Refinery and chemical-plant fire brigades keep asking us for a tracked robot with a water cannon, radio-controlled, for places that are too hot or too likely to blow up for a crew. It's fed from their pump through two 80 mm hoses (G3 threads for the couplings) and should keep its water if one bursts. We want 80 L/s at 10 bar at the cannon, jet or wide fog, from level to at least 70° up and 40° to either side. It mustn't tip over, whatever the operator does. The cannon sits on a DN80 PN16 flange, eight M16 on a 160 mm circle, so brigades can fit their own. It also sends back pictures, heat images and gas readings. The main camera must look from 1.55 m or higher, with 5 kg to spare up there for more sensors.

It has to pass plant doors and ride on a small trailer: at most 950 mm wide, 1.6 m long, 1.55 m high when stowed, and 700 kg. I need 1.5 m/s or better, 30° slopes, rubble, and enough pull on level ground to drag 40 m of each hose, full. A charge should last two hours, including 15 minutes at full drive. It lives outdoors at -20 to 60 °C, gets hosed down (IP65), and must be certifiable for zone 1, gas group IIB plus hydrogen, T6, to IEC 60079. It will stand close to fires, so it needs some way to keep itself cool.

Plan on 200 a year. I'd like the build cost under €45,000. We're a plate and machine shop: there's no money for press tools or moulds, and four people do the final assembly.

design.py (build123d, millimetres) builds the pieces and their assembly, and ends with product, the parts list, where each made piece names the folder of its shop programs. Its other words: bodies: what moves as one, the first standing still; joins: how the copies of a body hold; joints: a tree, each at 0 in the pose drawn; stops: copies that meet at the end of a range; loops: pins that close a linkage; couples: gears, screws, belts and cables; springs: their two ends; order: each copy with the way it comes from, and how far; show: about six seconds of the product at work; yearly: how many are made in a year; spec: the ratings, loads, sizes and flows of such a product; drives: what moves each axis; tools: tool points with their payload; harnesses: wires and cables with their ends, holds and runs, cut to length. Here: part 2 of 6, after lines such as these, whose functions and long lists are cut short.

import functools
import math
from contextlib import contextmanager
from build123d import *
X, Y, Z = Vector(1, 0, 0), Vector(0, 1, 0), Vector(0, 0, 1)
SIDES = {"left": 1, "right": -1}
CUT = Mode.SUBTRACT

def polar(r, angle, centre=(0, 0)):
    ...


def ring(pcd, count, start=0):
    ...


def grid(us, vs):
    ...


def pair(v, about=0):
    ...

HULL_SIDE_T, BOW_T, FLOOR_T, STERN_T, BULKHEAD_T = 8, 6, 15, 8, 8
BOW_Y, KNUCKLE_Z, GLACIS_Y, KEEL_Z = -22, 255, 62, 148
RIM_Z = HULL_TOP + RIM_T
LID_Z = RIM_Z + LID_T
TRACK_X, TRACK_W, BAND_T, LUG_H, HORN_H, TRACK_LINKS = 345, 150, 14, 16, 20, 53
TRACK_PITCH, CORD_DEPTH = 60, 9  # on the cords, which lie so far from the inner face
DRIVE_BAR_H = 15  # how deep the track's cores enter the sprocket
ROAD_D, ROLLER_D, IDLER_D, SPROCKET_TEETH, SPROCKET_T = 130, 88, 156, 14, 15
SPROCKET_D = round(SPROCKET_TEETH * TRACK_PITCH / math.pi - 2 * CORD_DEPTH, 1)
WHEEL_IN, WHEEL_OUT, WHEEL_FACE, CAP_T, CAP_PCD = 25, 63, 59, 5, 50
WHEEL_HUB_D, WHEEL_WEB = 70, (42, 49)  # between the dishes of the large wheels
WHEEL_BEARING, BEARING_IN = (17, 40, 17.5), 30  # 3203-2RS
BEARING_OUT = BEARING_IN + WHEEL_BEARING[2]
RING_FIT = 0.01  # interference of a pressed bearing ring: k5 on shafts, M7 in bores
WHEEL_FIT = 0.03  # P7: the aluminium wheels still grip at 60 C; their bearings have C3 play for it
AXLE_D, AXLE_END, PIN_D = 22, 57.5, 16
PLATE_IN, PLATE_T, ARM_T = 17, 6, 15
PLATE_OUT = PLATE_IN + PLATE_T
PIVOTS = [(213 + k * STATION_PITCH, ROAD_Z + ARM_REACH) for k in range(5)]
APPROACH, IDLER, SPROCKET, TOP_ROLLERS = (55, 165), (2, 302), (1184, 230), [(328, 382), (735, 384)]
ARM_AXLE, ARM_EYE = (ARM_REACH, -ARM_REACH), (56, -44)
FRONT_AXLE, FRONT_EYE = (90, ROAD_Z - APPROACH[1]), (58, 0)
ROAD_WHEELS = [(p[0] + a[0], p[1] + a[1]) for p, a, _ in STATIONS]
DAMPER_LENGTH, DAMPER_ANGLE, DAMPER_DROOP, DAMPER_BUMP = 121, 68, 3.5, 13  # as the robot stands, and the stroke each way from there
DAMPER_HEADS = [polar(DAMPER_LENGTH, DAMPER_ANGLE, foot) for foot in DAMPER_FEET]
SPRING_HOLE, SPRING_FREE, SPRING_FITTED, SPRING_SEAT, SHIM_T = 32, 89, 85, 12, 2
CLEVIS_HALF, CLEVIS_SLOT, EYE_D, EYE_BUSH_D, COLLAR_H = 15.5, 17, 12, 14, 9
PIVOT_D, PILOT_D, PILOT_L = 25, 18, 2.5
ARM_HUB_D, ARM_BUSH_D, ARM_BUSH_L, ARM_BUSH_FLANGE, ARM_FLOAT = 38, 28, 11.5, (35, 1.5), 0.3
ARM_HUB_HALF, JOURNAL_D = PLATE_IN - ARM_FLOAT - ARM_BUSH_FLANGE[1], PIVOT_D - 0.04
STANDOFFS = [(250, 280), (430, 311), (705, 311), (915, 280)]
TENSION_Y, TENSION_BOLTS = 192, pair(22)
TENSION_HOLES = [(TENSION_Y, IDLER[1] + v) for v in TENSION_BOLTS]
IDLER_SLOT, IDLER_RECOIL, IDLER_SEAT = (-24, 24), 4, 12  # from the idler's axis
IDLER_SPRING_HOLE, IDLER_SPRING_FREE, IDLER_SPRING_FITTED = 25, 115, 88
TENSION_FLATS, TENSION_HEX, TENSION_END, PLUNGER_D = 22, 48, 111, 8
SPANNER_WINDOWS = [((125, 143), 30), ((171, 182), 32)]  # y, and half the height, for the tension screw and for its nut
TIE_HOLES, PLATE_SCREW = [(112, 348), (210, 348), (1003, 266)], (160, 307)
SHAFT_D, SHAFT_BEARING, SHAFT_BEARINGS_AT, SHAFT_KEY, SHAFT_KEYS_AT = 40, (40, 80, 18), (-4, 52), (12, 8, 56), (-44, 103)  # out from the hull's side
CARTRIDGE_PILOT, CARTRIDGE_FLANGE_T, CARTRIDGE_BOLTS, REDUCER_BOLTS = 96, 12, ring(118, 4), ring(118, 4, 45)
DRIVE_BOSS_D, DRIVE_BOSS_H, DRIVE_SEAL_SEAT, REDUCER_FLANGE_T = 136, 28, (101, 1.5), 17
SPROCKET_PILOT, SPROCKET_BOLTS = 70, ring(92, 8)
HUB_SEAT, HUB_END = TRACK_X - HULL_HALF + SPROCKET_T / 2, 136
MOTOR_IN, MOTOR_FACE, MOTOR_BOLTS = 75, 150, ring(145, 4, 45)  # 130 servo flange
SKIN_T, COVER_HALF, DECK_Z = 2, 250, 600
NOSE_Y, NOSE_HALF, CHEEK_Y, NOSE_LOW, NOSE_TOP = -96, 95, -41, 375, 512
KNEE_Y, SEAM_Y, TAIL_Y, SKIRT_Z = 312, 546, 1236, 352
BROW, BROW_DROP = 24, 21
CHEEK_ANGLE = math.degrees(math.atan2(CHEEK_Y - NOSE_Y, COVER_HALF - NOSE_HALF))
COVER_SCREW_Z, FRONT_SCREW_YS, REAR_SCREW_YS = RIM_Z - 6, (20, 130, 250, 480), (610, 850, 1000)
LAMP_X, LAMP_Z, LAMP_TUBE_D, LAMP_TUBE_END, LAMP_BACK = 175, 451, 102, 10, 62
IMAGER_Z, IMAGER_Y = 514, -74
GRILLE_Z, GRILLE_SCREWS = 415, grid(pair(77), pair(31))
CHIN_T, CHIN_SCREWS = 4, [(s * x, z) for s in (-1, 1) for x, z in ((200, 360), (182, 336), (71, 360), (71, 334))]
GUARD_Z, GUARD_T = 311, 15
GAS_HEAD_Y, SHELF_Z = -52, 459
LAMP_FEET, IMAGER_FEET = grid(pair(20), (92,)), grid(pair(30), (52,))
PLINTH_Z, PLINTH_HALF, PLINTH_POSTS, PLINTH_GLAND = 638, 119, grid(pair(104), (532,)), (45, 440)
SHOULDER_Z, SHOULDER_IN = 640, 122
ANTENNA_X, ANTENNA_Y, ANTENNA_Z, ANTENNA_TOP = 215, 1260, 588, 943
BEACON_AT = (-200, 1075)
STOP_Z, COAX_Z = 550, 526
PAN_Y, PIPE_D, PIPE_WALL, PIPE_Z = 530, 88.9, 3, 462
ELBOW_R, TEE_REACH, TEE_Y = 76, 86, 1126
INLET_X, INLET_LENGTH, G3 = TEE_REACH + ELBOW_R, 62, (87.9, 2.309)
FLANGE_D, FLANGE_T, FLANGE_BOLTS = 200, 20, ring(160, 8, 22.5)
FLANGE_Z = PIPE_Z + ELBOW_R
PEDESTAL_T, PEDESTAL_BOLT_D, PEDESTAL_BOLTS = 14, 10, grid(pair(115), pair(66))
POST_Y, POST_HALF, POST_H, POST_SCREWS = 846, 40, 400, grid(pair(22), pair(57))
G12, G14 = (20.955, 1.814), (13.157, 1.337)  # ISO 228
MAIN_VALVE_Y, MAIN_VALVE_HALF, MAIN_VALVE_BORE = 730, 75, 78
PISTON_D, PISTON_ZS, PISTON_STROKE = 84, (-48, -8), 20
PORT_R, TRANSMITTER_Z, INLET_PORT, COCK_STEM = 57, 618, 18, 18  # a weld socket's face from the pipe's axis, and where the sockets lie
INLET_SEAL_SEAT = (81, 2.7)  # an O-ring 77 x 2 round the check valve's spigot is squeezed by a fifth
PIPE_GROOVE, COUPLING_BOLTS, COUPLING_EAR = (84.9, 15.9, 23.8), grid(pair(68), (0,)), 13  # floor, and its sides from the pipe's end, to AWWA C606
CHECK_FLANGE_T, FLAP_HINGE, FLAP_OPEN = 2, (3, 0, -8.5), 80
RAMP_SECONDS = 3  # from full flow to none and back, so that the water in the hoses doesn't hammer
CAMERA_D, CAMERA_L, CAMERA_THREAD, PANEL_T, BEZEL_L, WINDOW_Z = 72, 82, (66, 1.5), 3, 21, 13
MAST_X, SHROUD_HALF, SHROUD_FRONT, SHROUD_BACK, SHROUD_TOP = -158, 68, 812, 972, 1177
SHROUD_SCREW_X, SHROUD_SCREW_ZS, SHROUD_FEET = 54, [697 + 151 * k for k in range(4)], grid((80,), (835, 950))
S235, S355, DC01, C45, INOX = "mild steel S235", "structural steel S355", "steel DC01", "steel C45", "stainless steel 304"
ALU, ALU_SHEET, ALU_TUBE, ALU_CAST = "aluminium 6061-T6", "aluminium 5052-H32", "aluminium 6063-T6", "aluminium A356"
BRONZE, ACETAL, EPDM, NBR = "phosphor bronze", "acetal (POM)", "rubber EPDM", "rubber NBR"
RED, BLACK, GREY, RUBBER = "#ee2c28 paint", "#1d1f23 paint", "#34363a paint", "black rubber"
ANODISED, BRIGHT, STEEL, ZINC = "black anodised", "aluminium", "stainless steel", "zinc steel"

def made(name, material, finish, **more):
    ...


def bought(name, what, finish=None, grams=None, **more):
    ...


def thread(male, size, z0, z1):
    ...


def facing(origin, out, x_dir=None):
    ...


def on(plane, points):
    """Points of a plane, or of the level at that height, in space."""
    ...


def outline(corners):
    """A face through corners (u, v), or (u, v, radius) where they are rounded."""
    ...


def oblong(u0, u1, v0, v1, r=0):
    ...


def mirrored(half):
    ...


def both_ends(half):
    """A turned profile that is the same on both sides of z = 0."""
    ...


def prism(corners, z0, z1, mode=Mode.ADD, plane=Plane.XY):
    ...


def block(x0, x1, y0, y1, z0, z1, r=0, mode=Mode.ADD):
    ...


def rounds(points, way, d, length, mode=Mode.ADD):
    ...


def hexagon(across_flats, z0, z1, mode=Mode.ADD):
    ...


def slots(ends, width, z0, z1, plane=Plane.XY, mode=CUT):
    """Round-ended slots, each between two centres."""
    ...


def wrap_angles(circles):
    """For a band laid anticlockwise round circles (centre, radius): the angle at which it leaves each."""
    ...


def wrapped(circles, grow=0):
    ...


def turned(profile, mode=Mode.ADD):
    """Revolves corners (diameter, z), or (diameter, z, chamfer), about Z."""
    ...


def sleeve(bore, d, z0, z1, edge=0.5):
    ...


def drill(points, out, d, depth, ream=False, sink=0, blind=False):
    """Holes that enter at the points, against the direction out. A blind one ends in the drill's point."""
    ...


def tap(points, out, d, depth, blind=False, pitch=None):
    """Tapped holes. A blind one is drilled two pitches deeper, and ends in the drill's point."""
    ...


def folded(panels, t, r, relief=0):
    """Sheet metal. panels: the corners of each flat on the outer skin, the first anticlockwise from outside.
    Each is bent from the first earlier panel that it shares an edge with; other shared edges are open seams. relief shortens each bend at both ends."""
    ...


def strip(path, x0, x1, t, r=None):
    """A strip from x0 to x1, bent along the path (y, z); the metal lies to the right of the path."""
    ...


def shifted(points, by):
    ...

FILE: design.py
# ==== Track frames and suspension
@made("Frame plate", S355, GREY)
def make_frame_plate():
    notch_z, finger_z, top_z = 233, 158, 344
    lower = [(-46, 278, 12), (38, 250, 20), (35, 145, 19), (72, 145, 19), (100, notch_z, 6)]
    for y, _ in PIVOTS:
        lower += [(y - 45, notch_z, 4), (y + 18, finger_z, 10), (y + 44, finger_z, 8), (y + 23, notch_z, 4)]
    upper = [(978, notch_z, 6), (990, finger_z, 8), (1015, finger_z, 8), (1028, 250, 30), (1010, 332, 25), (900, top_z, 30)]
    for y, z in reversed(TOP_ROLLERS):
        upper += [(y + 38, top_z, 10), (y + 15, z + 20, 19), (y - 15, z + 20, 19), (y - 38, top_z, 10)]
    windows = [[(362, 330), (396, 305), (345, 283)], [(510, 294), (572, 308), (545, 270)], [(750, 340), (772, 300), (730, 300)], [(842, 330), (892, 326), (865, 292)],
               [(728, 292), (768, 292), (733, 268)]]
    with BuildPart() as p:
        prism(lower + upper + [(250, top_z, 20), (224, 363, 15), (95, 363, 20), (-46, 326, 12)], 0, PLATE_T)
        for window in windows:
            prism([(*corner, 3) for corner in window], 0, PLATE_T, CUT)
        for ys, half in SPANNER_WINDOWS:
            block(*ys, *pair(half, IDLER[1]), 0, PLATE_T, 3, CUT)
        slots([((y + 2, z - 29), (y + 10, z - 43)) for y, z in PIVOTS], 13, 0, PLATE_T)
        slots([[(IDLER[0] + move, IDLER[1]) for move in IDLER_SLOT]], AXLE_D + 0.3, 0, PLATE_T)
        drill(on(PLATE_T, TENSION_HOLES + TIE_HOLES), Z, 10.5, PLATE_T)
        tap(on(PLATE_T, [PLATE_SCREW]), Z, 6, PLATE_T)
        drill(on(PLATE_T, STANDOFFS), Z, PILOT_D, PLATE_T, ream=True)
        drill(on(PLATE_T, DAMPER_HEADS), Z, EYE_D, PLATE_T, ream=True)
        drill(on(PLATE_T, PIVOTS), Z, PIN_D, PLATE_T, ream=True)
        drill(on(PLATE_T, TOP_ROLLERS + [APPROACH]), Z, AXLE_D, PLATE_T, ream=True)
    return p.part


def arm(root_r, axle, eye):
    boss_r = ARM_HUB_D / 2 + 7
    with BuildSketch() as blank:
        add(wrapped([((0, 0), root_r), (axle, 18), (eye, 12)]))
        Circle(boss_r)
        fillet([v for v in blank.edges().filter_by(GeomType.LINE).vertices() if abs(math.hypot(v.X, v.Y) - boss_r) < 0.01], 15)
    prism(blank.face(), *pair(ARM_T / 2))
    drill([(0, 0, ARM_T / 2)], Z, ARM_HUB_D + 0.3, ARM_T)
    for centre, d in ((axle, AXLE_D), (eye, EYE_BUSH_D)):
        drill(on(ARM_T / 2, [centre]), Z, d, ARM_T, ream=True)


@made("Swing arm", S355, BLACK)
def make_swing_arm():
    with BuildPart() as p:
        arm(19, ARM_AXLE, ARM_EYE)
    return p.part


@made("Front arm", S355, BLACK)
def make_front_arm():
    with BuildPart() as p:
        arm(22, FRONT_AXLE, FRONT_EYE)
    return p.part


@made("Arm hub", S355, BLACK)
def make_arm_hub():
    """Welded to both faces of its arm and bored afterwards. A skid turn's 140 N m puts 27 MPa on its two bushes, and rubble 105, of 140 allowed."""
    with BuildPart() as p:
        rounds([(0, 0, -ARM_HUB_HALF)], Z, ARM_HUB_D, 2 * ARM_HUB_HALF)
        drill([(0, 0, ARM_HUB_HALF)], Z, ARM_BUSH_D, 2 * ARM_HUB_HALF, ream=True)
    return p.part


@bought("Arm bush", f"wrapped flanged bush ISO 3547 {PIVOT_D}x{ARM_BUSH_D}x{ARM_BUSH_L}, bronze, PTFE lined", "bronze", material=BRONZE)
def make_arm_bush():
    """Its flange takes the arm's side thrust to the frame plate."""
    bore, d, (flange, t) = PIVOT_D + 0.02, ARM_BUSH_D + 0.05, ARM_BUSH_FLANGE
    with BuildPart() as p:
        turned([(bore, t - ARM_BUSH_L, 0.3), (d, t - ARM_BUSH_L, 0.5), (d, 0), (flange, 0), (flange, t), (bore, t, 0.8)])
    return p.part


@bought("Eye bush", f"wrapped bush ISO 3547 {EYE_D}x{EYE_BUSH_D}x{ARM_T}, bronze, PTFE lined", "bronze", material=BRONZE)
def make_eye_bush():
    with BuildPart() as p:
        sleeve(EYE_D + 0.02, EYE_BUSH_D + 0.04, *pair(ARM_T / 2), 0.3)
    return p.part


@made("Pivot pin", C45, ZINC)
def make_pivot_pin():
    """Its shoulders hold the plates apart, so the arm keeps its end float whatever their thickness."""
    end, spigot = PLATE_OUT - 1, PIN_D - 0.12
    half = [(JOURNAL_D, PLATE_IN, 0.3), (spigot, PLATE_IN), (spigot, end, 1), (0, end)]
    with BuildPart() as p:
        turned(both_ends(half))
        for way in (Z, -Z):
            tap([way * end], way, 8, 13, blind=True)
    return p.part


@made("Pivot washer", S235, BLACK)
def make_pivot_washer():
    with BuildPart() as p:
        turned([(9, 0), (34, 0), (34, 5, 1.5), (9, 5)])
    return p.part


@made("Frame washer", S235, BLACK)
def make_frame_washer():
    with BuildPart() as p:
        turned([(13, 0), (36, 0), (36, 5, 1.5), (13, 5)])
    return p.part


@made("Frame spacer", S235, ZINC)
def make_frame_spacer():
    with BuildPart() as p:
        turned(both_ends([(26, PLATE_IN, 0.5), (PILOT_D - 0.1, PLATE_IN), (PILOT_D - 0.1, PLATE_IN + PILOT_L, 0.8), (13, PLATE_IN + PILOT_L)]))
    return p.part


@made("Tie spacer", S235, ZINC)
def make_tie_spacer():
    with BuildPart() as p:
        sleeve(10.5, 18, *pair(PLATE_IN))
    return p.part


@made("Bolt collar", S235, BLACK)
def make_bolt_collar():
    with BuildPart() as p:
        sleeve(EYE_D + 0.2, 20, 0, COLLAR_H)
    return p.part


def axle(middle):
    """A dead axle: the given half of its middle, then a bearing seat and a thread M16 x 1.5 at each end."""
    seat, relief = WHEEL_BEARING[0], BEARING_OUT - 2.5
    half = middle + [(seat, BEARING_IN), (seat, relief - 1, 0.5), (13.8, relief - 1), (13.8, relief + 2), (16, relief + 2), (16, AXLE_END, 1), (0, AXLE_END)]
    turned(both_ends(half))


AXLE_THREADS = [thread(True, (16, 1.5), s * AXLE_END, s * (BEARING_OUT - 0.5)) for s in (-1, 1)]


@made("Road axle", C45, ZINC, threads=AXLE_THREADS)
def make_road_axle():
    with BuildPart() as p:
        axle([(AXLE_D + 0.05, ARM_T / 2 + 1), (AXLE_D - 0.4, ARM_T / 2 + 2), (AXLE_D - 0.4, BEARING_IN, 0.3)])
    return p.part


@made("Roller axle", C45, ZINC, threads=AXLE_THREADS)
def make_roller_axle():
    with BuildPart() as p:
        axle([(JOURNAL_D, PLATE_IN - 0.1, 0.3), (AXLE_D - 0.08, PLATE_IN - 0.1), (AXLE_D - 0.08, BEARING_IN, 0.8)])
    return p.part


@made("Idler axle", C45, ZINC, threads=AXLE_THREADS)
def make_idler_axle():
    with BuildPart() as p:
        axle([(36, PLATE_IN - 0.2, 0.5), (AXLE_D, PLATE_IN - 0.2), (AXLE_D, BEARING_IN, 0.5)])
        rounds([(IDLER_SEAT, 0, 0)], X, IDLER_SPRING_HOLE + 1, 8, CUT)
        drill([(IDLER_SEAT, 0, 0)], X, PLUNGER_D + 0.5, IDLER_SEAT + 18)
    return p.part


@made("Tension block", S235, ZINC)
def make_tension_block():
    with BuildPart() as p:
        block(-10, 10, -33, 33, *pair(PLATE_IN))
        drill(on(PLATE_IN, grid((0,), TENSION_BOLTS)), Z, 10.5, 2 * PLATE_IN)
        tap([(10, 0, 0)], X, 16, 20, pitch=1.5)
    return p.part


@made("Tension screw", C45, ZINC, threads=[thread(True, (16, 1.5), TENSION_END, TENSION_HEX + 3)])
def make_tension_screw():
    """Its hexagon seats the idler's spring, which takes up slack; the plunger's shoulder stops the idler when the top run pulls."""
    stop, corners = IDLER_RECOIL - IDLER_SPRING_FITTED, TENSION_FLATS / math.cos(math.pi / 6)
    with BuildPart() as p:
        turned([(0, stop - 42), (PLUNGER_D, stop - 42, 1), (PLUNGER_D, stop), (12.2, stop, 0.3), (12.2, 0), (corners, 0, 1.5), (corners, TENSION_HEX, 1.5),
                (13.8, TENSION_HEX), (13.8, TENSION_HEX + 3), (16, TENSION_HEX + 3), (16, TENSION_END, 1), (0, TENSION_END)])
        hexagon(TENSION_FLATS, stop - 42, TENSION_END, Mode.INTERSECT)
    return p.part


def die_spring(name, load, hole, free, fitted, rate, grams):
    """Rectangular chrome-vanadium wire, shot-peened and preset, for a rod of half the hole's size."""
    @bought(name, f"compression die spring ISO 10243 {hole} x {free}, {load}, {rate} N/mm, free length {free}", BLACK, grams, material="spring steel")
    def make_die_spring():
        with BuildPart() as p:
            rounds([(0, 0, 0)], Z, hole - 1, fitted)
            rounds([(0, 0, 0)], Z, hole / 2 + 0.5, fitted, CUT)
        return p.part
    return make_die_spring


# At full bump the stiff spring is closed by 19 % (25 are allowed) and bears 2.7 kN at the wheel; the other by 21 % (of 30), the idler's by 27 % (of 37)
make_stiff_spring = die_spring("Stiff suspension spring", "extra heavy load", SPRING_HOLE, SPRING_FREE, SPRING_FITTED, 360, 270)
make_suspension_spring = die_spring("Suspension spring", "heavy load", SPRING_HOLE, SPRING_FREE, SPRING_FITTED - SHIM_T, 141, 210)
make_idler_spring = die_spring("Idler spring", "medium load", IDLER_SPRING_HOLE, IDLER_SPRING_FREE, IDLER_SPRING_FITTED, 38, 130)


DAMPER = f"oil damper for coil-over, {DAMPER_DROOP + DAMPER_BUMP} mm stroke, with end buffers and a PTFE-bushed eye"


@bought("Damper body", DAMPER, BLACK, 130)
def make_damper_body():
    tube_d, rebound, bump = SPRING_HOLE / 2, 64 + DAMPER_DROOP, 54 - DAMPER_BUMP
    with BuildPart() as p:
        turned([(0, 7), (tube_d, 7), (tube_d, 9), (SPRING_HOLE, 9), (SPRING_HOLE, SPRING_SEAT), (tube_d, SPRING_SEAT), (tube_d, 72), (8.1, 72), (8.1, rebound), (13, rebound), (13, bump), (0, bump)])
        rounds([(0.4 - PLATE_IN, 0, 0)], X, 19, 2 * PLATE_IN - 0.8)
        drill([(PLATE_IN, 0, 0)], X, EYE_D + 0.04, 2 * PLATE_IN)
    return p.part


@bought("Damper rod", DAMPER, "chrome", 30, threads=[thread(True, (8, 1.25), 90, 100)])
def make_damper_rod():
    with BuildPart() as p:
        turned([(0, 54), (12.9, 54), (12.9, 64), (8, 64), (8, 100, 0.6), (0, 100)])
    return p.part


@made("Spring shim", INOX, STEEL)
def make_spring_shim():
    """Gives the softer springs their share of the weight."""
    with BuildPart() as p:
        rounds([(0, 0, 0)], Z, SPRING_HOLE, SHIM_T)
        drill([(0, 0, SHIM_T)], Z, SPRING_HOLE / 2 + 0.5, SHIM_T)
    return p.part


@made("Spring clevis", C45, ZINC)
def make_spring_clevis():
    seat, end = SPRING_SEAT + SPRING_FITTED, DAMPER_LENGTH + 11
    with BuildPart() as p:
        turned([(0, seat - 7), (SPRING_HOLE / 2, seat - 7, 1), (SPRING_HOLE / 2, seat), (33, seat), (33, end, 1), (0, end)])
        block(*pair(CLEVIS_SLOT / 2), -17, 17, seat + 3, end, mode=CUT)
        for side in (-1, 1):
            block(side * CLEVIS_HALF, side * 17, -17, 17, seat + 3, end, mode=CUT)
        tap([(0, 0, seat - 7)], -Z, 8, 10)
        drill([(CLEVIS_HALF, 0, DAMPER_LENGTH)], X, EYE_D, 2 * CLEVIS_HALF, ream=True)
    return p.part


# ==== Wheels
def wheel(d, hub_d):
    with BuildPart() as p:
        turned([(34, WHEEL_IN), (d, WHEEL_IN, 3), (d, WHEEL_OUT, 3), (d - 16, WHEEL_OUT, 1), (d - 16, WHEEL_FACE),
                (WHEEL_BEARING[1] - WHEEL_FIT, WHEEL_FACE, 0.5), (WHEEL_BEARING[1] - WHEEL_FIT, BEARING_IN), (34, BEARING_IN)])
        if hub_d:
            for face, floor in zip((WHEEL_IN, WHEEL_FACE), WHEEL_WEB):
                with BuildSketch(Plane.XY.offset(face)):
                    Circle(d / 2 - 9)
                    Circle(hub_d / 2, mode=CUT)
                extrude(amount=floor - face, mode=CUT)
        tap(on(WHEEL_FACE, ring(CAP_PCD, 4, 20)), Z, 4, 9, blind=True)
    return p.part


def hub_cap(d):
    spigot, top = WHEEL_BEARING[1] - 0.1, WHEEL_FACE + CAP_T
    with BuildPart() as p:
        turned([(0, WHEEL_FACE + 1), (34, WHEEL_FACE + 1), (34, BEARING_OUT + 0.1), (spigot, BEARING_OUT + 0.1, 0.5), (spigot, WHEEL_FACE), (d, WHEEL_FACE), (d, top, 0.5), (0, top)])
        drill(on(top, ring(CAP_PCD, 4, 20)), Z, 4.5, CAP_T, sink=9)
    return p.part


@made("Road wheel", ALU, ANODISED)
def make_road_wheel():
    return wheel(ROAD_D, WHEEL_HUB_D)


@made("Idler wheel", ALU, ANODISED)
def make_idler_wheel():
    return wheel(IDLER_D, WHEEL_HUB_D)


@made("Roller", ALU, ANODISED)
def make_roller():
    return wheel(ROLLER_D, None)


@made("Wheel cap", ALU, ANODISED)
def make_wheel_cap():
    return hub_cap(WHEEL_HUB_D)


@made("Roller cap", ALU, ANODISED)
def make_roller_cap():
    return hub_cap(62)


TRACK_WHEELS = [(SPROCKET, SPROCKET_D / 2), *[(c, ROLLER_D / 2) for c in reversed(TOP_ROLLERS)], (IDLER, IDLER_D / 2),
                (APPROACH, ROLLER_D / 2), (ROAD_WHEELS[0], ROAD_D / 2), (ROAD_WHEELS[-1], ROAD_D / 2)]


def track_places(phase):
    """A place on the band's inner face for each link, x outward; the first lies behind the sprocket."""
    angles, spans = wrap_angles(TRACK_WHEELS), []
    for k, (centre, r) in enumerate(TRACK_WHEELS):
        following, r_following = TRACK_WHEELS[(k + 1) % len(TRACK_WHEELS)]
        spans.append((math.radians((angles[k] - angles[k - 1]) % 360) * (r + CORD_DEPTH), math.dist(polar(r, angles[k], centre), polar(r_following, angles[k], following))))
    length, places = sum(map(sum, spans)), []
    for link in range(TRACK_LINKS):
        run, k = (math.radians(-angles[-1] % 360) * (SPROCKET_D / 2 + CORD_DEPTH) + (link + phase) * length / TRACK_LINKS) % length, 0
        while run > sum(spans[k]):
            run, k = run - sum(spans[k]), k + 1
        centre, r = TRACK_WHEELS[k]
        angle = angles[k - 1] + math.degrees(min(run, spans[k][0]) / (r + CORD_DEPTH))
        places.append(Pos(*centre) * Rot(0, 0, angle) * Pos(r, max(0, run - spans[k][0])))
    return places

@bought("Track", f"rubber track {TRACK_W} x {TRACK_PITCH} x {TRACK_LINKS}, steel cords and cores, flame retardant", "#3a3d42 rubber", 19000, material="rubber NR")
def make_track():
    lug_foot = [(14, -11), (74, -11), (74, 11), (48, 11), (46, 24), (28, 24), (26, 11), (14, 11)]
    lug_top = [(18, -6), (60, -6), (60, 5), (43, 5), (41, 19), (33, 19), (31, 5), (18, 5)]
    with BuildPart() as core:
        prism([(3, -14), (3, 14), (-HORN_H, 5), (-HORN_H, -5)], *pair(WHEEL_IN - 2))
        block(-HORN_H, -DRIVE_BAR_H, -15, 15, *pair(SPROCKET_T / 2 + 2), mode=CUT)
    with BuildPart() as pad:
        block(BAND_T - 6, BAND_T + 3, -18, 18, -11, 11)
    with BuildPart() as p:
        prism(wrapped(TRACK_WHEELS, BAND_T), *pair(TRACK_W / 2))
        prism(wrapped(TRACK_WHEELS), *pair(TRACK_W / 2), CUT)
        blocks = [place * link.part.solid() for link in (core, pad) for place in track_places(0)]
        for side, phase in ((1, 0), (-1, 0.5)):
            lug = Solid.make_loft([Wire.make_polygon([(x, v, side * u) for u, v in shape]) for x, shape in ((BAND_T - 6, lug_foot), (BAND_T + LUG_H, lug_top))], ruled=True)
            blocks += [place * lug for place in track_places(phase)]
        add(blocks, clean=False)
        block(0, SPROCKET[0], -10, 0, *pair(TRACK_W), mode=CUT)
    return p.part


# ==== Track drives: z runs outward from the hull's side
@made("Bearing cartridge", C45, BLACK)
def make_bearing_cartridge():
    seat, shoulder = SHAFT_BEARING[1] - RING_FIT, SHAFT_BEARINGS_AT[1] + SHAFT_BEARING[2]
    pilot, flange = CARTRIDGE_PILOT - 0.06, DRIVE_BOSS_H + CARTRIDGE_FLANGE_T
    with BuildPart() as p:
        turned([(seat, -7.5, 1), (pilot, -7.5, 1), (pilot, DRIVE_BOSS_H), (DRIVE_BOSS_D, DRIVE_BOSS_H), (DRIVE_BOSS_D, flange, 1), (98, flange), (98, 84, 2), (72, 84, 1), (72, shoulder), (seat, shoulder)])
        drill(on(DRIVE_BOSS_H, CARTRIDGE_BOLTS), -Z, 11, CARTRIDGE_FLANGE_T)
    return p.part


@made("Output shaft", "alloy steel 42CrMo4", "blackened steel")
def make_output_shaft():
    collar, end = (SHAFT_BEARINGS_AT[0] + SHAFT_BEARING[2], SHAFT_BEARINGS_AT[1]), HUB_END - 1
    seat, keyed, flame_path = SHAFT_D + RING_FIT, SHAFT_D - 0.04, SHAFT_BEARING[1] - 0.2
    with BuildPart() as p:
        turned([(0, -80), (keyed, -80, 1), (keyed, -6), (seat, -5), (seat, collar[0]), (48, collar[0]), (48, collar[0] + 2), (flame_path, collar[0] + 2, 1),
                (flame_path, collar[1] - 2, 1), (48, collar[1] - 2), (48, collar[1]), (seat, collar[1]), (seat, 69), (keyed, 70), (keyed, end, 1), (0, end)])
        slots([grid((0,), pair((SHAFT_KEY[2] - SHAFT_KEY[0]) / 2, z)) for z in SHAFT_KEYS_AT], SHAFT_KEY[0], SHAFT_D / 2 - 5, SHAFT_D / 2, Plane.YZ)  # DIN 6885, 12 x 8
        tap([(0, 0, end)], Z, 12, 28, blind=True)
    return p.part


@made("Sprocket hub", C45, BLACK)
def make_sprocket_hub():
    nose = SHAFT_BEARINGS_AT[1] + SHAFT_BEARING[2]
    with BuildPart() as p:
        turned([(SHAFT_D, nose, 0.5), (55, nose, 1), (55, 86), (SPROCKET_PILOT - 0.1, 86, 1), (SPROCKET_PILOT - 0.1, HUB_SEAT), (112, HUB_SEAT), (112, HUB_SEAT + 12, 1),
                (62, HUB_SEAT + 12), (62, HUB_END, 1), (SHAFT_D, HUB_END, 0.5)])
        block(0, SHAFT_D / 2 + 3.3, -6, 6, nose, HUB_END, mode=CUT)
        drill(on(HUB_SEAT + 12, SPROCKET_BOLTS), Z, 9, 12)
    return p.part


@made("Hub washer", S235, BLACK)
def make_hub_washer():
    with BuildPart() as p:
        turned([(13, 0), (54, 0), (54, 6, 1.5), (13, 6)])
    return p.part


@made("Sprocket", "wear steel 450 HB", BLACK)
def make_sprocket():
    r, root = SPROCKET_D / 2, SPROCKET_D / 2 - DRIVE_BAR_H - 2
    with BuildPart() as p:
        with BuildSketch():
            Circle(r)
            with PolarLocations(0, SPROCKET_TEETH):
                add(outline([(r + 2, -17), (r + 2, 17), (root, 8, 5), (root, -8, 5)]), mode=CUT)
            with PolarLocations(84, SPROCKET_TEETH // 2, 180 / SPROCKET_TEETH):
                Circle(17, mode=CUT)
        extrude(amount=SPROCKET_T)
        drill([(0, 0, SPROCKET_T)], Z, SPROCKET_PILOT + 0.2, SPROCKET_T)
        tap(on(SPROCKET_T, SPROCKET_BOLTS), Z, 8, SPROCKET_T)
    return p.part


REDUCER = "right-angle planetary reducer 120, 25:1, hollow output 40 mm, 260 N m"
MOTOR = "brushless servo motor 130, 48 V 3 kW 3000 rpm 9.6 N m, with 2500-line encoder and 16 N m spring-applied brake"
MOTOR_PLANE = facing((MOTOR_FACE, 0, -MOTOR_IN), X, Y)


@bought("Reducer case", REDUCER, GREY, 9500)
def make_reducer_case():
    wall = -HULL_SIDE_T
    with BuildPart() as p:
        block(-60, 60, -60, 60, -138, wall, 8)
        rounds([(0, 0, wall)], Z, SHAFT_BEARING[1] - 0.05, 3.8)
        rounds([(60, 0, -MOTOR_IN)], X, 115, MOTOR_FACE - 78)
        prism(oblong(-65, 65, -65, 65, 8), -18, 0, plane=MOTOR_PLANE)
        turned([(0, -120), (70.1, -120), (70.1, -20), (56.1, -20), (56.1, 0), (0, 0)], CUT)
        rounds([(0, 0, -MOTOR_IN)], X, 50.1, 70, CUT)
        rounds([(0, 0, -MOTOR_IN)], X, 40.1, MOTOR_FACE, CUT)
        rounds([MOTOR_PLANE.origin], -X, 110.05, 6, CUT)
        rounds(on(wall - REDUCER_FLANGE_T, REDUCER_BOLTS), -Z, 24, 130, CUT)
        drill(on(wall, REDUCER_BOLTS), Z, 11, REDUCER_FLANGE_T)
        tap(on(MOTOR_PLANE, MOTOR_BOLTS), X, 8, 18)
    return p.part


@bought("Reducer output", REDUCER, "steel", 2600)
def make_reducer_output():
    with BuildPart() as p:
        turned([(SHAFT_D, -119.9), (70, -119.9), (70, -MOTOR_IN - 2), (68, -MOTOR_IN), (70, 2 - MOTOR_IN), (70, -20.1), (56, -20.1), (56, -6), (SHAFT_D, -6, 1)])
        block(0, SHAFT_D / 2 + 3.3, -6, 6, -120, 0, mode=CUT)
    return p.part


@bought("Reducer input", REDUCER, "steel", 900)
def make_reducer_input():
    with BuildPart() as p:
        turned([(0, 35.3 - MOTOR_FACE), (50, 35.3 - MOTOR_FACE, 20), (50, 69.9 - MOTOR_FACE), (40, 69.9 - MOTOR_FACE), (40, -6), (22, -6), (22, -56), (0, -56)])
        block(0, 13.8, -3, 3, -56, -5, mode=CUT)
    return p.part


@bought("Track motor stator", MOTOR, BLACK, 11000)
def make_track_motor_stator():
    with BuildPart() as p:
        block(-65, 65, -65, 65, 0, 12, 8)
        prism(mirrored([(26, -62), (62, -26), (62, 26), (26, 62)]), 12, 260)
        rounds([(0, 0, -5)], Z, 110, 5)
        for z in (34, 234):
            block(62, 86, -22, 22, z - 18, z + 18, 3)
        turned([(0, -5), (22.1, -5), (22.1, 25), (77, 25), (77, 185), (22.1, 185), (22.1, 240.1), (0, 240.1)], CUT)
        drill(on(12, MOTOR_BOLTS), Z, 9, 12)
    return p.part


@bought("Track motor rotor", MOTOR, "steel", 4500)
def make_track_motor_rotor():
    with BuildPart() as p:
        turned([(0, -55), (22, -55, 1), (22, 25.1), (76, 25.1), (76, 184.9), (22, 184.9), (22, 240), (0, 240)])
        block(0, 13.5, -3, 3, -50, -12)
    return p.part


# ==== Covers: 2 mm sheet, welded into a front and a rear shell. All cut edges are rounded to 0.5 before folding
def bonnet_z(y):
    return DECK_Z - max(0, KNEE_Y - y) * (DECK_Z - NOSE_TOP) / (KNEE_Y - NOSE_Y)


def cheek_y(x):
    return NOSE_Y + (abs(x) - NOSE_HALF) * math.tan(math.radians(CHEEK_ANGLE))


def cheek(side):
    """A cheek's outer face, with its origin on the lamp's axis."""
    return facing((side * LAMP_X, cheek_y(LAMP_X), LAMP_Z), (-Y).rotate(Axis.Z, side * CHEEK_ANGLE), X.rotate(Axis.Z, side * CHEEK_ANGLE))


def lamp_opening():
    r = LAMP_TUBE_D / 2 - 2
    return Face(Wire([Edge.make_ellipse(r / math.cos(math.radians(CHEEK_ANGLE)), r)]))


def both_sides(*panels):
    return [[(side * x, y, z) for x, y, z in panel] for side in (1, -1) for panel in panels]


def spanning(a, b):
    """A panel between two points of the left side and their mirror images."""
    return [a, b, (-b[0], *b[1:]), (-a[0], *a[1:])]


BROW_X, BROW_Z, UNDER_DECK = COVER_HALF + BROW, DECK_Z - BROW, DECK_Z - SKIN_T
NOSE_FACE = Plane.XZ.offset(-NOSE_Y)
RISER_GAP, CABLE_SLOT_Y = 98, 375


@made("Bonnet", DC01, RED)
def make_bonnet():
    tip, end = cheek_y(BROW_X), SEAM_Y - 0.5
    edge = [(COVER_HALF, y, bonnet_z(y)) for y in (CHEEK_Y, KNEE_Y, end)]
    brow = [(BROW_X, y, bonnet_z(y) - BROW) for y in (tip, KNEE_Y, end)]
    hem = [(x, y, z - BROW_DROP) for x, y, z in brow]
    with BuildPart() as p:
        folded([mirrored([(NOSE_HALF, NOSE_Y, NOSE_TOP), *edge[:2]]), spanning(*edge[1:])]
               + both_sides(*[[a[k], b[k], b[k + 1], a[k + 1]] for a, b in ((edge, brow), (brow, hem)) for k in (0, 1)]), SKIN_T, SKIN_T)
        prism(oblong(-50, 50, -10, 245, 6), -SKIN_T - 1, 1, CUT, facing((0, NOSE_Y, NOSE_TOP), Vector(0, NOSE_TOP - DECK_Z, KNEE_Y - NOSE_Y).normalized(), X))
        slots([((0, PAN_Y), (0, PAN_Y + 60))], RISER_GAP, UNDER_DECK, DECK_Z)
        drill(on(DECK_Z, [PLINTH_GLAND]), Z, 60, SKIN_T)
        slots([((0, PAN_Y), (0, CABLE_SLOT_Y))], 16, UNDER_DECK, DECK_Z)  # under the plinth, for the transmitter's cable
    return p.part


@made("Nose", DC01, RED)
def make_nose():
    corner = lambda x, z: (x, cheek_y(x), z)
    under = lambda x, drop: corner(x, bonnet_z(cheek_y(x)) - drop)
    low, top, ear = corner(NOSE_HALF, NOSE_LOW), under(NOSE_HALF, 2.1), BROW_X - 2.3
    with BuildPart() as p:
        folded([spanning(low, top)] + both_sides([low, corner(COVER_HALF, NOSE_LOW), under(COVER_HALF, 43), under(ear, 44.5), under(ear, 25), under(COVER_HALF - 1.5, 2.1), top]), SKIN_T, SKIN_T)
        for side in SIDES.values():
            prism(lamp_opening(), -SKIN_T, 0, CUT, cheek(side))
            slots([grid((side * (65 + 9 * k),), (470, 485 + 5.5 * k)) for k in range(3)], 3, -SKIN_T, 0, NOSE_FACE)
        rounds([(0, NOSE_Y, IMAGER_Z)], Y, 98, SKIN_T, CUT)
        prism(oblong(-68, 68, *pair(29, GRILLE_Z), 3), -SKIN_T, 0, CUT, NOSE_FACE)
        drill(on(NOSE_FACE, shifted(GRILLE_SCREWS, (0, GRILLE_Z))), -Y, 6.4, SKIN_T)
    return p.part


@made("Imager hood", DC01, BLACK)
def make_imager_hood():
    foot, crown, tail = Vector(NOSE_HALF - 1, NOSE_Y, NOSE_TOP + 1.2), Vector(48, -86, 583), Vector(66, 235, 592)
    flank = (crown - foot).cross(tail - foot)
    flush = lambda y, z: (foot.X - (flank.Y * (y - foot.Y) + flank.Z * (z - foot.Z)) / flank.X, y, z)
    brow, heel = flush(NOSE_Y, 572), flush(tail.Y, bonnet_z(tail.Y) + 1.2)
    foot, crown, tail = map(tuple, (foot, crown, tail))
    with BuildPart() as p:
        folded([spanning(crown, tail), spanning(brow, crown), spanning(foot, brow)] + both_sides([crown, brow, foot, heel, tail]), SKIN_T, SKIN_T)
        rounds([(0, NOSE_Y, IMAGER_Z)], Y, 98, SKIN_T, CUT)
    return p.part


@made("Lamp mask", DC01, BLACK)
def make_lamp_mask():
    with BuildPart() as p:
        prism([(-83, -65, 1), (79, -65, 1), (79, 43, 1), (35, 66, 1), (-83, 24, 1)], *pair(0.5))
        prism(lamp_opening(), -1, 1, CUT)
    return p.part


@made("Lamp tube", S235, BLACK)
def make_lamp_tube():
    with BuildPart() as p:
        rounds([(0, 0, 0)], Z, LAMP_TUBE_D, 120)
        rounds([(0, 0, 0)], Z, LAMP_TUBE_D - 4, 120, CUT)
        split(bisect_by=facing((0, 0, LAMP_TUBE_L), Z.rotate(Axis.Y, CHEEK_ANGLE)), keep=Keep.BOTTOM)
    return p.part


LAMP_TUBE_L = LAMP_TUBE_END - cheek_y(LAMP_X) - SKIN_T / math.cos(math.radians(CHEEK_ANGLE))


def side_panel(corners, way, screw_ys):
    """A flat flank with its half of the vent, which runs away from the seam."""
    rows = {0: ((12, 46), (56, 72), (82, 96)), 10: ((12, 44), (54, 64), (74, 86)), 20: ((12, 32), (42, 58), (68, 76))}
    prism(corners, *pair(SKIN_T / 2))
    slots([[(SEAM_Y + way * u, 509 + v) for u in ends] for v in range(-20, 21, 10) for ends in rows[abs(v)]], 3.5, -SKIN_T, SKIN_T)
    drill(on(SKIN_T / 2, grid(screw_ys, (COVER_SCREW_Z,))), Z, 6, SKIN_T)


SEAM_SCREW = (SEAM_Y + 9, 471)


@made("Front flank", DC01, RED)
def make_front_flank():
    front, end = CHEEK_Y + 2, SEAM_Y - 0.5
    with BuildPart() as p:
        side_panel([(front, NOSE_LOW), (BOW_Y, NOSE_LOW), (BOW_Y, SKIRT_Z), (end, SKIRT_Z, 3)] + [(y, bonnet_z(y) - 3) for y in (end, KNEE_Y, front)], -1, FRONT_SCREW_YS)
    return p.part


@made("Rear flank", DC01, RED)
def make_rear_flank():
    with BuildPart() as p:
        side_panel([(SEAM_Y + 0.5, SKIRT_Z, 3), (TAIL_Y, SKIRT_Z, 3), (TAIL_Y, DECK_Z - 2.9), (SEAM_Y + 0.5, DECK_Z - 2.9)], 1, REAR_SCREW_YS)
        drill(on(SKIN_T / 2, [SEAM_SCREW]), Z, 6, SKIN_T)
    return p.part


@made("Seam tab", S235, RED)
def make_seam_tab():
    with BuildPart() as p:
        block(-35, 10, -10, 10, -6, 0, 3)
        tap([(0, 0, 0)], Z, 5, 6)
    return p.part


@made("Grille", S235, BLACK)
def make_grille():
    with BuildPart() as p:
        prism(mirrored([(55, -36, 2), (59, -39, 2), (85, -39, 3), (85, 39, 6)]), 0, 3)
        for k in range(-3, 4):
            block(*pair(5, 20.5 * k), -28, 28, 0, 3, 1, CUT)
        drill(on(3, GRILLE_SCREWS), Z, 5.5, 3)
    return p.part


@made("Chin", S235, RED)
def make_chin():
    top = NOSE_LOW - 1
    with BuildPart() as p:
        prism(mirrored([(80, 320), (203, 327, 3), (212, 349), (COVER_HALF, 349, 2), (COVER_HALF, top), (56, top), (56, 338, 2)]), 0, CHIN_T)
        for side in SIDES.values():
            for x, reach in ((108, 18), (128, 16), (148, 14)):
                prism([(side * (x + u + v / 3), 347 + v, 1) for u, v, _ in oblong(-4.5, 4.5, -reach, reach)], 0, CHIN_T, CUT)
        drill(on(CHIN_T, CHIN_SCREWS), Z, 6, CHIN_T)
    return p.part


@made("Guard", S235, RED)
def make_guard():
    with BuildPart() as p:
        prism(mirrored([(57, -36, 4), (82, 0)]), 0, GUARD_T)
    return p.part


@made("Plinth", DC01, BLACK)
def make_plinth():
    low, rear = DECK_Z + 1.8, 562
    top_front, top_rear, low_front, low_rear = (PLINTH_HALF, 374, PLINTH_Z), (PLINTH_HALF, rear, PLINTH_Z), (PLINTH_HALF + 8, KNEE_Y + 3, low), (PLINTH_HALF + 8, rear + 6, low)
    with BuildPart() as p:
        folded([spanning(top_front, top_rear), spanning(low_front, top_front), spanning(top_rear, low_rear)] + both_sides([top_front, low_front, low_rear, top_rear]), SKIN_T, SKIN_T)
        slots([((0, PAN_Y), (0, PAN_Y + 60))], 98, DECK_Z, PLINTH_Z)
        drill(on(PLINTH_Z, PLINTH_POSTS), Z, 6, SKIN_T)
        drill(on(PLINTH_Z, [PLINTH_GLAND]), Z, 24, SKIN_T)
    return p.part


@made("Plinth post", S235, RED)
def make_plinth_post():
    height = PLINTH_Z - SKIN_T - DECK_Z
    with BuildPart() as p:
        sleeve(0, 16, 0, height)
        tap([(0, 0, height)], Z, 5, 12, blind=True)
    return p.part


@bought("Grommet", "rubber grommet for a 24 mm hole in 2 mm sheet, bore 18", RUBBER, 3, material=EPDM)
def make_grommet():
    with BuildPart() as p:
        turned([(18, -4, 1), (28, -4, 1), (28, -SKIN_T), (24, -SKIN_T), (24, 0), (28, 0), (28, 2, 1), (18, 2, 1)])
    return p.part


SUPPLY_GLAND = (-60, 628)
DECK_SCREWS = grid((-233,), (570, 685, 795)) + grid((64,), (690, 766)) + [(-80, 795)]
HEM_KNEES = [(820, 559), (860, 556), (1020, 514), (1070, 511)]


@made("Rear deck", DC01, RED)
def make_rear_deck():
    front = SEAM_Y + 0.5
    edge, brow = ([(x, y, z) for y in (front, TAIL_Y)] for x, z in ((COVER_HALF, DECK_Z), (BROW_X, BROW_Z)))
    hem = [(BROW_X, y, z) for y, z in ((front, BROW_Z - BROW_DROP), *HEM_KNEES, (TAIL_Y, 538))]
    with BuildPart() as p:
        folded([spanning(*edge)] + both_sides([edge[0], *brow, edge[1]], [brow[0], *hem, brow[1]]), SKIN_T, SKIN_T)
        right, left = pair(SHROUD_HALF - 3, MAST_X)
        prism([(right, PAN_Y), (54, PAN_Y), (54, 756, 6), (13, 756, 3), (13, POST_Y + 13, 12), (-13, POST_Y + 13, 12), (-13, 756, 3), (left, 756, 3),
               (left, SHROUD_BACK - 3, 3), (right, SHROUD_BACK - 3, 3)], UNDER_DECK, DECK_Z, CUT)  # open to the front, under the deck plate
        drill(on(DECK_Z, [(MAST_X + s * x, y) for x, y in SHROUD_FEET for s in (-1, 1)] + shifted(POST_SCREWS, (0, POST_Y)) + DECK_SCREWS), Z, 6.4, SKIN_T)
        drill(on(DECK_Z, [BEACON_AT]), Z, 22.3, SKIN_T)
    return p.part


@made("Deck plate", DC01, RED)
def make_deck_plate():
    with BuildPart() as p:
        prism([(-242, SEAM_Y + 1, 3), (-130, SEAM_Y + 1, 3), (-130, 570, 3), (74, 570, 3), (74, 777, 3), (-68, 777, 3), (-68, SHROUD_FRONT - 1, 3), (-242, SHROUD_FRONT - 1, 3)], 0, SKIN_T)
        rounds([(0, PAN_Y, 0)], Z, RISER_GAP, SKIN_T, CUT)
        drill(on(SKIN_T, DECK_SCREWS), Z, 6, SKIN_T)
        drill(on(SKIN_T, [SUPPLY_GLAND]), Z, 16.2, SKIN_T)
    return p.part


@made("Shoulder", DC01, RED)
def make_shoulder():
    low = DECK_Z + 1.9
    outer = lambda y, z: (COVER_HALF + DECK_Z - z, y, z)
    top = [(SHOULDER_IN, 915, SHOULDER_Z), outer(915, SHOULDER_Z), outer(TAIL_Y, SHOULDER_Z), (SHOULDER_IN, TAIL_Y, SHOULDER_Z)]
    foot = [(SHOULDER_IN, 822, low), outer(822, low), outer(TAIL_Y, DECK_Z + 1.5), (SHOULDER_IN, TAIL_Y, DECK_Z)]
    with BuildPart() as p:
        folded([top] + [[top[k - 1], foot[k - 1], foot[k], top[k]] for k in range(4)], SKIN_T, SKIN_T)
    return p.part


@made("Rear panel", DC01, RED)
def make_rear_panel():
    low = LID_Z + 12
    with BuildPart() as p:
        prism(mirrored([(COVER_HALF, low), (COVER_HALF, 539), (BROW_X, 539), (BROW_X, BROW_Z), (COVER_HALF, DECK_Z)]), 0, SKIN_T)
        slots([((x, PIPE_Z), (x, low - 10)) for x in pair(INLET_X)], 122, 0, SKIN_T)
        slots([((INLET_X, PIPE_Z), (INLET_X - PORT_R - COCK_STEM, PIPE_Z))], 40, 0, SKIN_T)
        drill([(0, STOP_Z, SKIN_T)], Z, 22.3, SKIN_T)
        drill(on(SKIN_T, grid(pair(ANTENNA_X), (COAX_Z,))), Z, 24, SKIN_T)
    return p.part


@made("Antenna bracket", S235, RED)
def make_antenna_bracket():
    wall = TAIL_Y + SKIN_T - ANTENNA_Y
    with BuildPart() as p:
        strip([(wall, -30), (wall, 0), (16, 0)], -25, 25, 3)
        drill([(0, 0, 0)], Z, 16.2, 3)
    return p.part


@made("Lamp bracket", S235, BLACK)
def make_lamp_bracket():
    with BuildPart() as p:
        strip([(LAMP_BACK + 44, LID_Z), (LAMP_BACK, LID_Z), (LAMP_BACK, LAMP_Z + 22)], -34, 34, 3)
        drill(on(LID_Z + 3, LAMP_FEET), Z, 9, 3)
        drill([(x, LAMP_BACK + 3, LAMP_Z) for x in pair(24)], Y, 6.6, 3)
        drill([(0, LAMP_BACK + 3, LAMP_Z)], Y, 18, 3)
    return p.part


@made("Imager bracket", S235, BLACK)
def make_imager_bracket():
    with BuildPart() as p:
        strip([(70, LID_Z), (22, LID_Z), (22, SHELF_Z), (IMAGER_Y, SHELF_Z), (IMAGER_Y, IMAGER_Z + 43)], -45, 45, PANEL_T)
        drill(on(LID_Z + PANEL_T, IMAGER_FEET), Z, 9, PANEL_T)
        drill([(0, IMAGER_Y, IMAGER_Z)], -Y, CAMERA_THREAD[0] + 0.4, PANEL_T)
        drill(on(SHELF_Z + PANEL_T, grid(pair(15), (GAS_HEAD_Y,))), Z, 5.5, PANEL_T)
        drill([(0, 22, SHELF_Z - 30)], -Y, 30, PANEL_T)
    return p.part


# ==== Manifold: TIG-welded stainless pipe on a pedestal
def bend_solid(d, r, angle, plane):
    """A round bar that leaves the plane's origin along its z and curves toward its x."""
    return plane * Solid.revolve(Face(Wire.make_circle(d / 2)), angle, Axis((r, 0, 0), Y))


@bought("Weld elbow", "butt-weld elbow 90 deg, short radius, 88.9 x 3, ASME B16.9", STEEL, material=INOX)
def make_weld_elbow():
    with BuildPart() as p:
        add(bend_solid(PIPE_D, ELBOW_R, 90, Plane.XY))
        add(bend_solid(PIPE_D - 2 * PIPE_WALL, ELBOW_R, 90, Plane.XY), mode=CUT)
    return p.part


@bought("Weld tee", "butt-weld equal tee 88.9 x 3, ASME B16.9", STEEL, material=INOX)
def make_weld_tee():
    with BuildPart() as p:
        for d, mode in ((PIPE_D, Mode.ADD), (PIPE_D - 2 * PIPE_WALL, CUT)):
            rounds([(-TEE_REACH, 0, 0)], X, d, 2 * TEE_REACH, mode)
            rounds([(0, 0, 0)], -Y, d - 0.4, TEE_REACH, mode)
    return p.part


VALVE_ENDS = pair(MAIN_VALVE_HALF, MAIN_VALVE_Y)
MAIN_PIPE = (POST_Y + 30, TEE_Y - TEE_REACH)


def grooved_end(z):
    """The outside of a pipe that ends, upward, at z."""
    floor, near, far = PIPE_GROOVE
    return [(PIPE_D, z - far), (floor, z - far), (floor, z - near), (PIPE_D, z - near), (PIPE_D, z, 0.5), (MAIN_VALVE_BORE, z)]


def grooved_nipple(length):
    turned([(MAIN_VALVE_BORE, -length, 2), (PIPE_D, -length, 0.5), *grooved_end(0)])


@made("Valve inlet", INOX, STEEL)
def make_valve_inlet():
    with BuildPart() as p:
        grooved_nipple(MAIN_PIPE[0] - VALVE_ENDS[1])
        drill([(0, PIPE_D / 2, VALVE_ENDS[1] - POST_Y)], Y, 21.5, 10)
    return p.part


@made("Valve outlet", INOX, STEEL)
def make_valve_outlet():
    with BuildPart() as p:
        grooved_nipple(VALVE_ENDS[0] - PAN_Y - ELBOW_R)
    return p.part


@bought("Weld socket", "weld socket G1/4, 20 x 18", STEEL, material=INOX)
def make_weld_socket():
    with BuildPart() as p:
        sleeve(6, 19.9, -18, 0)
        tap([(0, 0, 0)], Z, G14[0], 15, pitch=G14[1])
    return p.part


TRANSMITTER_L = 52


@bought("Pressure transmitter", "pressure transmitter 0 to 16 bar, 4 to 20 mA, 24 V, G1/4 with profile seal, Ex d with a potted cable, IP67", STEEL, 150, threads=[thread(True, G14, 0, -12)])
def make_pressure_transmitter():
    with BuildPart() as p:
        turned([(0, -12), (G14[0], -12, 1), (G14[0], 0), (21, 0), (21, TRANSMITTER_L, 2), (0, TRANSMITTER_L)])
        hexagon(22, 0, 9)
    return p.part


MAIN_VALVE = ("coaxial pressure-reducing and shut-off valve DN80 PN16, grooved ends, self-acting by its balanced piston actuator, full stroke in 0.1 s, "
              f"set from 0 to 10 bar by its pilot unit 24 V 20 W, CAN, which runs the flow down evenly in {RAMP_SECONDS} s without power, Ex d IIB+H2 T6 with a potted cable, IP67")
PILOT_XS, PILOT_HALF = (88, 196), (52, 48)
DRAIN_PORTS = [facing((-62, low, z), -X) for low, z in ((54.5, 14), (37.5, -39))]  # at the lowest points before and behind the seat


@bought("Main valve", MAIN_VALVE, GREY, 6200)
def make_main_valve():
    """z runs upstream, y down. The water passes round the cone and into the piston, which the outlet's own pressure drives toward the cone."""
    (back, front), seat = PISTON_ZS, PISTON_ZS[1] + PISTON_STROKE
    ends = both_ends(grooved_end(MAIN_VALVE_HALF))
    with BuildPart() as p:
        turned([*ends[:6], (PIPE_D, -51), (104, -51), (104, -20), (130, -14), (130, 33), (94, 51), (PIPE_D, 51), *ends[6:]])
        rounds([port.origin for port in DRAIN_PORTS], X, 22, 60)
        rounds([(46, 0, 8)], X, 40, PILOT_XS[0] - 46)
        prism(oblong(*pair(PILOT_HALF[1]), *pair(PILOT_HALF[0]), 14), *PILOT_XS, plane=Plane.YZ)
        turned([(0, back), (PISTON_D, back), (PISTON_D, front), (118, front), (118, 30), (MAIN_VALVE_BORE, 50), (0, 50)], CUT)
        turned([(0, seat), (PISTON_D + 2, seat), (PISTON_D + 2, seat + 6), (0, seat + 34)])
        block(-60, 60, -3, 3, seat + 2, seat + 16)
        for port in DRAIN_PORTS:
            rounds([port.origin], X, 8, 62, CUT)
            tap([port.origin], -X, G14[0], 12, pitch=G14[1])
    return p.part


@bought("Main valve piston", MAIN_VALVE, STEEL, 240)
def make_main_valve_piston():
    with BuildPart() as p:
        sleeve(MAIN_VALVE_BORE, PISTON_D - 0.04, *PISTON_ZS, 0.3)
    return p.part


@bought("Drain valve", "automatic drain valve G1/4 PN16, stainless: its spring opens it below 0.3 bar", STEEL, 55, threads=[thread(True, G14, 0, -10)])
def make_drain_valve():
    with BuildPart() as p:
        turned([(0, -10), (G14[0], -10, 1), (G14[0], 0), (17, 0), (17, 26, 1), (0, 26)])
        hexagon(19, 0, 9)
        for z in (-10, 12):
            rounds([(0, 0, z)], Z, 8, 14, CUT)
    return p.part


@bought("Bleed cock", "mini ball cock G1/4 PN25, stainless, with a wing handle", STEEL, 90, threads=[thread(True, G14, 0, -10)])
def make_bleed_cock():
    """Drawn shut. Opened after use, it lets off the pressure that the check valves trap and lets air in, so that the drain valves empty the pipes."""
    with BuildPart() as p:
        turned([(0, -10), (G14[0], -10, 1), (G14[0], 0), (12, 0), (12, 42, 1), (0, 42)])
        hexagon(19, 0, 34)
        rounds([(0, 0, COCK_STEM)], Y, 10, 28)
        block(-16, 16, 26, 36, *pair(3, COCK_STEM), 3)
        for z in (-10, 24):
            rounds([(0, 0, z)], Z, 7, 20, CUT)
    return p.part


@bought("Relief valve", "spring-loaded relief valve for water G1/4, stainless, set to 16 bar, free outlet", STEEL, 80, threads=[thread(True, G14, 0, -10)])
def make_relief_valve():
    """Drawn shut. It lets off the water that lies locked between the check valves and the shut main valve when that warms."""
    with BuildPart() as p:
        turned([(0, -10), (G14[0], -10, 1), (G14[0], 0), (18, 0), (18, 45, 1), (0, 45)])
        hexagon(19, 0, 9)
        for z in (-10, 31):
            rounds([(0, 0, z)], Z, 7, 14, CUT)
    return p.part


PIPE_COUPLING = "rigid grooved pipe coupling DN80 PN25 with its EPDM gasket"


@bought("Coupling half", PIPE_COUPLING, ZINC, 520)
def make_coupling_half():
    floor, near, far = PIPE_GROOVE
    with BuildPart() as p:
        block(-80, 80, -18, 18, 0, COUPLING_EAR, 8)
        rounds([(0, 0.5 - far, 0)], Y, 114, 2 * far - 1)
        for d, half in ((floor, far), (PIPE_D + 0.4, near), (102, 10.2)):
            rounds([(0, -half, 0)], Y, d, 2 * half, CUT)
        split(bisect_by=Plane.XY.offset(0.5))
        drill(on(COUPLING_EAR, COUPLING_BOLTS), Z, 11, COUPLING_EAR)
    return p.part


@bought("Coupling gasket", "gasket for a grooved pipe coupling DN80", RUBBER, material=EPDM)
def make_coupling_gasket():
    with BuildPart() as p:
        sleeve(PIPE_D - 1, 103, -10, 10)
    return p.part


CHECK_VALVE = "dual-plate check valve insert DN80 PN16, stainless, spring-closed, EPDM seat"


@bought("Check valve", CHECK_VALVE, STEEL, 190)
def make_check_valve():
    """Its flange is clamped between nipple and coupling, an O-ring behind it and the coupling's gasket before it; a burst or missing hose loses no water."""
    x, _, z = FLAP_HINGE
    with BuildPart() as p:
        turned([(68, CHECK_FLANGE_T), (86, CHECK_FLANGE_T), (86, 0), (77.8, 0), (77.8, -16, 0.5), (74, -16), (74, -6), (68, -6)])
        block(-6, 6, -36, 36, -6, CHECK_FLANGE_T)
        block(*pair(x + (z + 15) / math.tan(math.radians(FLAP_OPEN))), -38, 38, -15, -13)
        rounds([(u, -40, z) for u in pair(x)], Y, 3.1, 80, CUT)
    return p.part

@bought("Check valve flap", CHECK_VALVE, STEEL, 40)
def make_check_valve_flap():
    x, _, z = FLAP_HINGE
    with BuildPart() as p:
        rounds([(0, 0, z)], Z, 72, -6 - z)
        block(-40, x, -40, 40, z, -6, mode=CUT)
        for d, half in ((4.8, 36.5), (3, 38.4)):
            rounds([(x, -half, z)], Y, d, 2 * half)
    return p.part


@made("Main pipe", INOX, STEEL)
def make_main_pipe():
    with BuildPart() as p:
        for d, mode in ((PIPE_D, Mode.ADD), (PIPE_D - 2 * PIPE_WALL, CUT)):
            rounds([(0, MAIN_PIPE[0], 0)], Y, d, MAIN_PIPE[1] - MAIN_PIPE[0], mode)
    return p.part


@made("Inlet nipple", INOX, STEEL, threads=[thread(True, G3, INLET_LENGTH, INLET_LENGTH - 20)])
def make_inlet_nipple():
    bore, (seat, depth) = 78, INLET_SEAL_SEAT
    with BuildPart() as p:
        turned([(bore, 0, 2), (PIPE_D, 0, 0.5), (PIPE_D, INLET_LENGTH - 26), (84, INLET_LENGTH - 26), (84, INLET_LENGTH - 20), (G3[0], INLET_LENGTH - 20),
                (G3[0], INLET_LENGTH, 1.5), (seat, INLET_LENGTH, 0.3), (seat, INLET_LENGTH - depth), (bore, INLET_LENGTH - depth)])  # G3 to ISO 228
        drill([(PIPE_D / 2, 0, INLET_PORT)], X, 20, 8)
    return p.part


@bought("Hose coupling", "fire hose coupling KY80, two claws, G3 female, with gasket", BRIGHT, 620, material=ALU_CAST, threads=[thread(False, G3, -20, 0)])
def make_hose_coupling():
    with BuildPart() as p:
        turned([(G3[0], -20), (102, -20), (102, 6), (118, 10), (118, 30, 2), (76, 30), (76, 0), (G3[0], 0)])
        for angle in (0, 180):
            add(Solid.revolve(Plane.XZ * outline([(48, 29), (54, 29), (54, 39), (58, 39), (58, 45), (48, 45)]), 40, Axis.Z).rotate(Axis.Z, angle + 70))
    return p.part


@made("Pedestal base", INOX, STEEL)
def make_pedestal_base():
    with BuildPart() as p:
        block(-135, 135, -86, 86, 0, PEDESTAL_T, 12)
        block(-30, 30, -55, 55, 0, PEDESTAL_T, 15, CUT)
        drill(on(PEDESTAL_T, PEDESTAL_BOLTS), Z, PEDESTAL_BOLT_D + 1, PEDESTAL_T)
    return p.part


@made("Pedestal web", INOX, STEEL)
def make_pedestal_web():
    with BuildPart() as p:
        block(-76, 76, RIM_Z + PEDESTAL_T, FLANGE_Z, -4, 4)
        drill([(0, PIPE_Z, 4)], Z, 70, 8)
    return p.part


@made("Pedestal flange", INOX, STEEL)
def make_pedestal_flange():
    with BuildPart() as p:
        sleeve(83, FLANGE_D, 0, FLANGE_T, 1)
        tap(on(FLANGE_T, FLANGE_BOLTS), Z, 16, FLANGE_T)
    return p.part
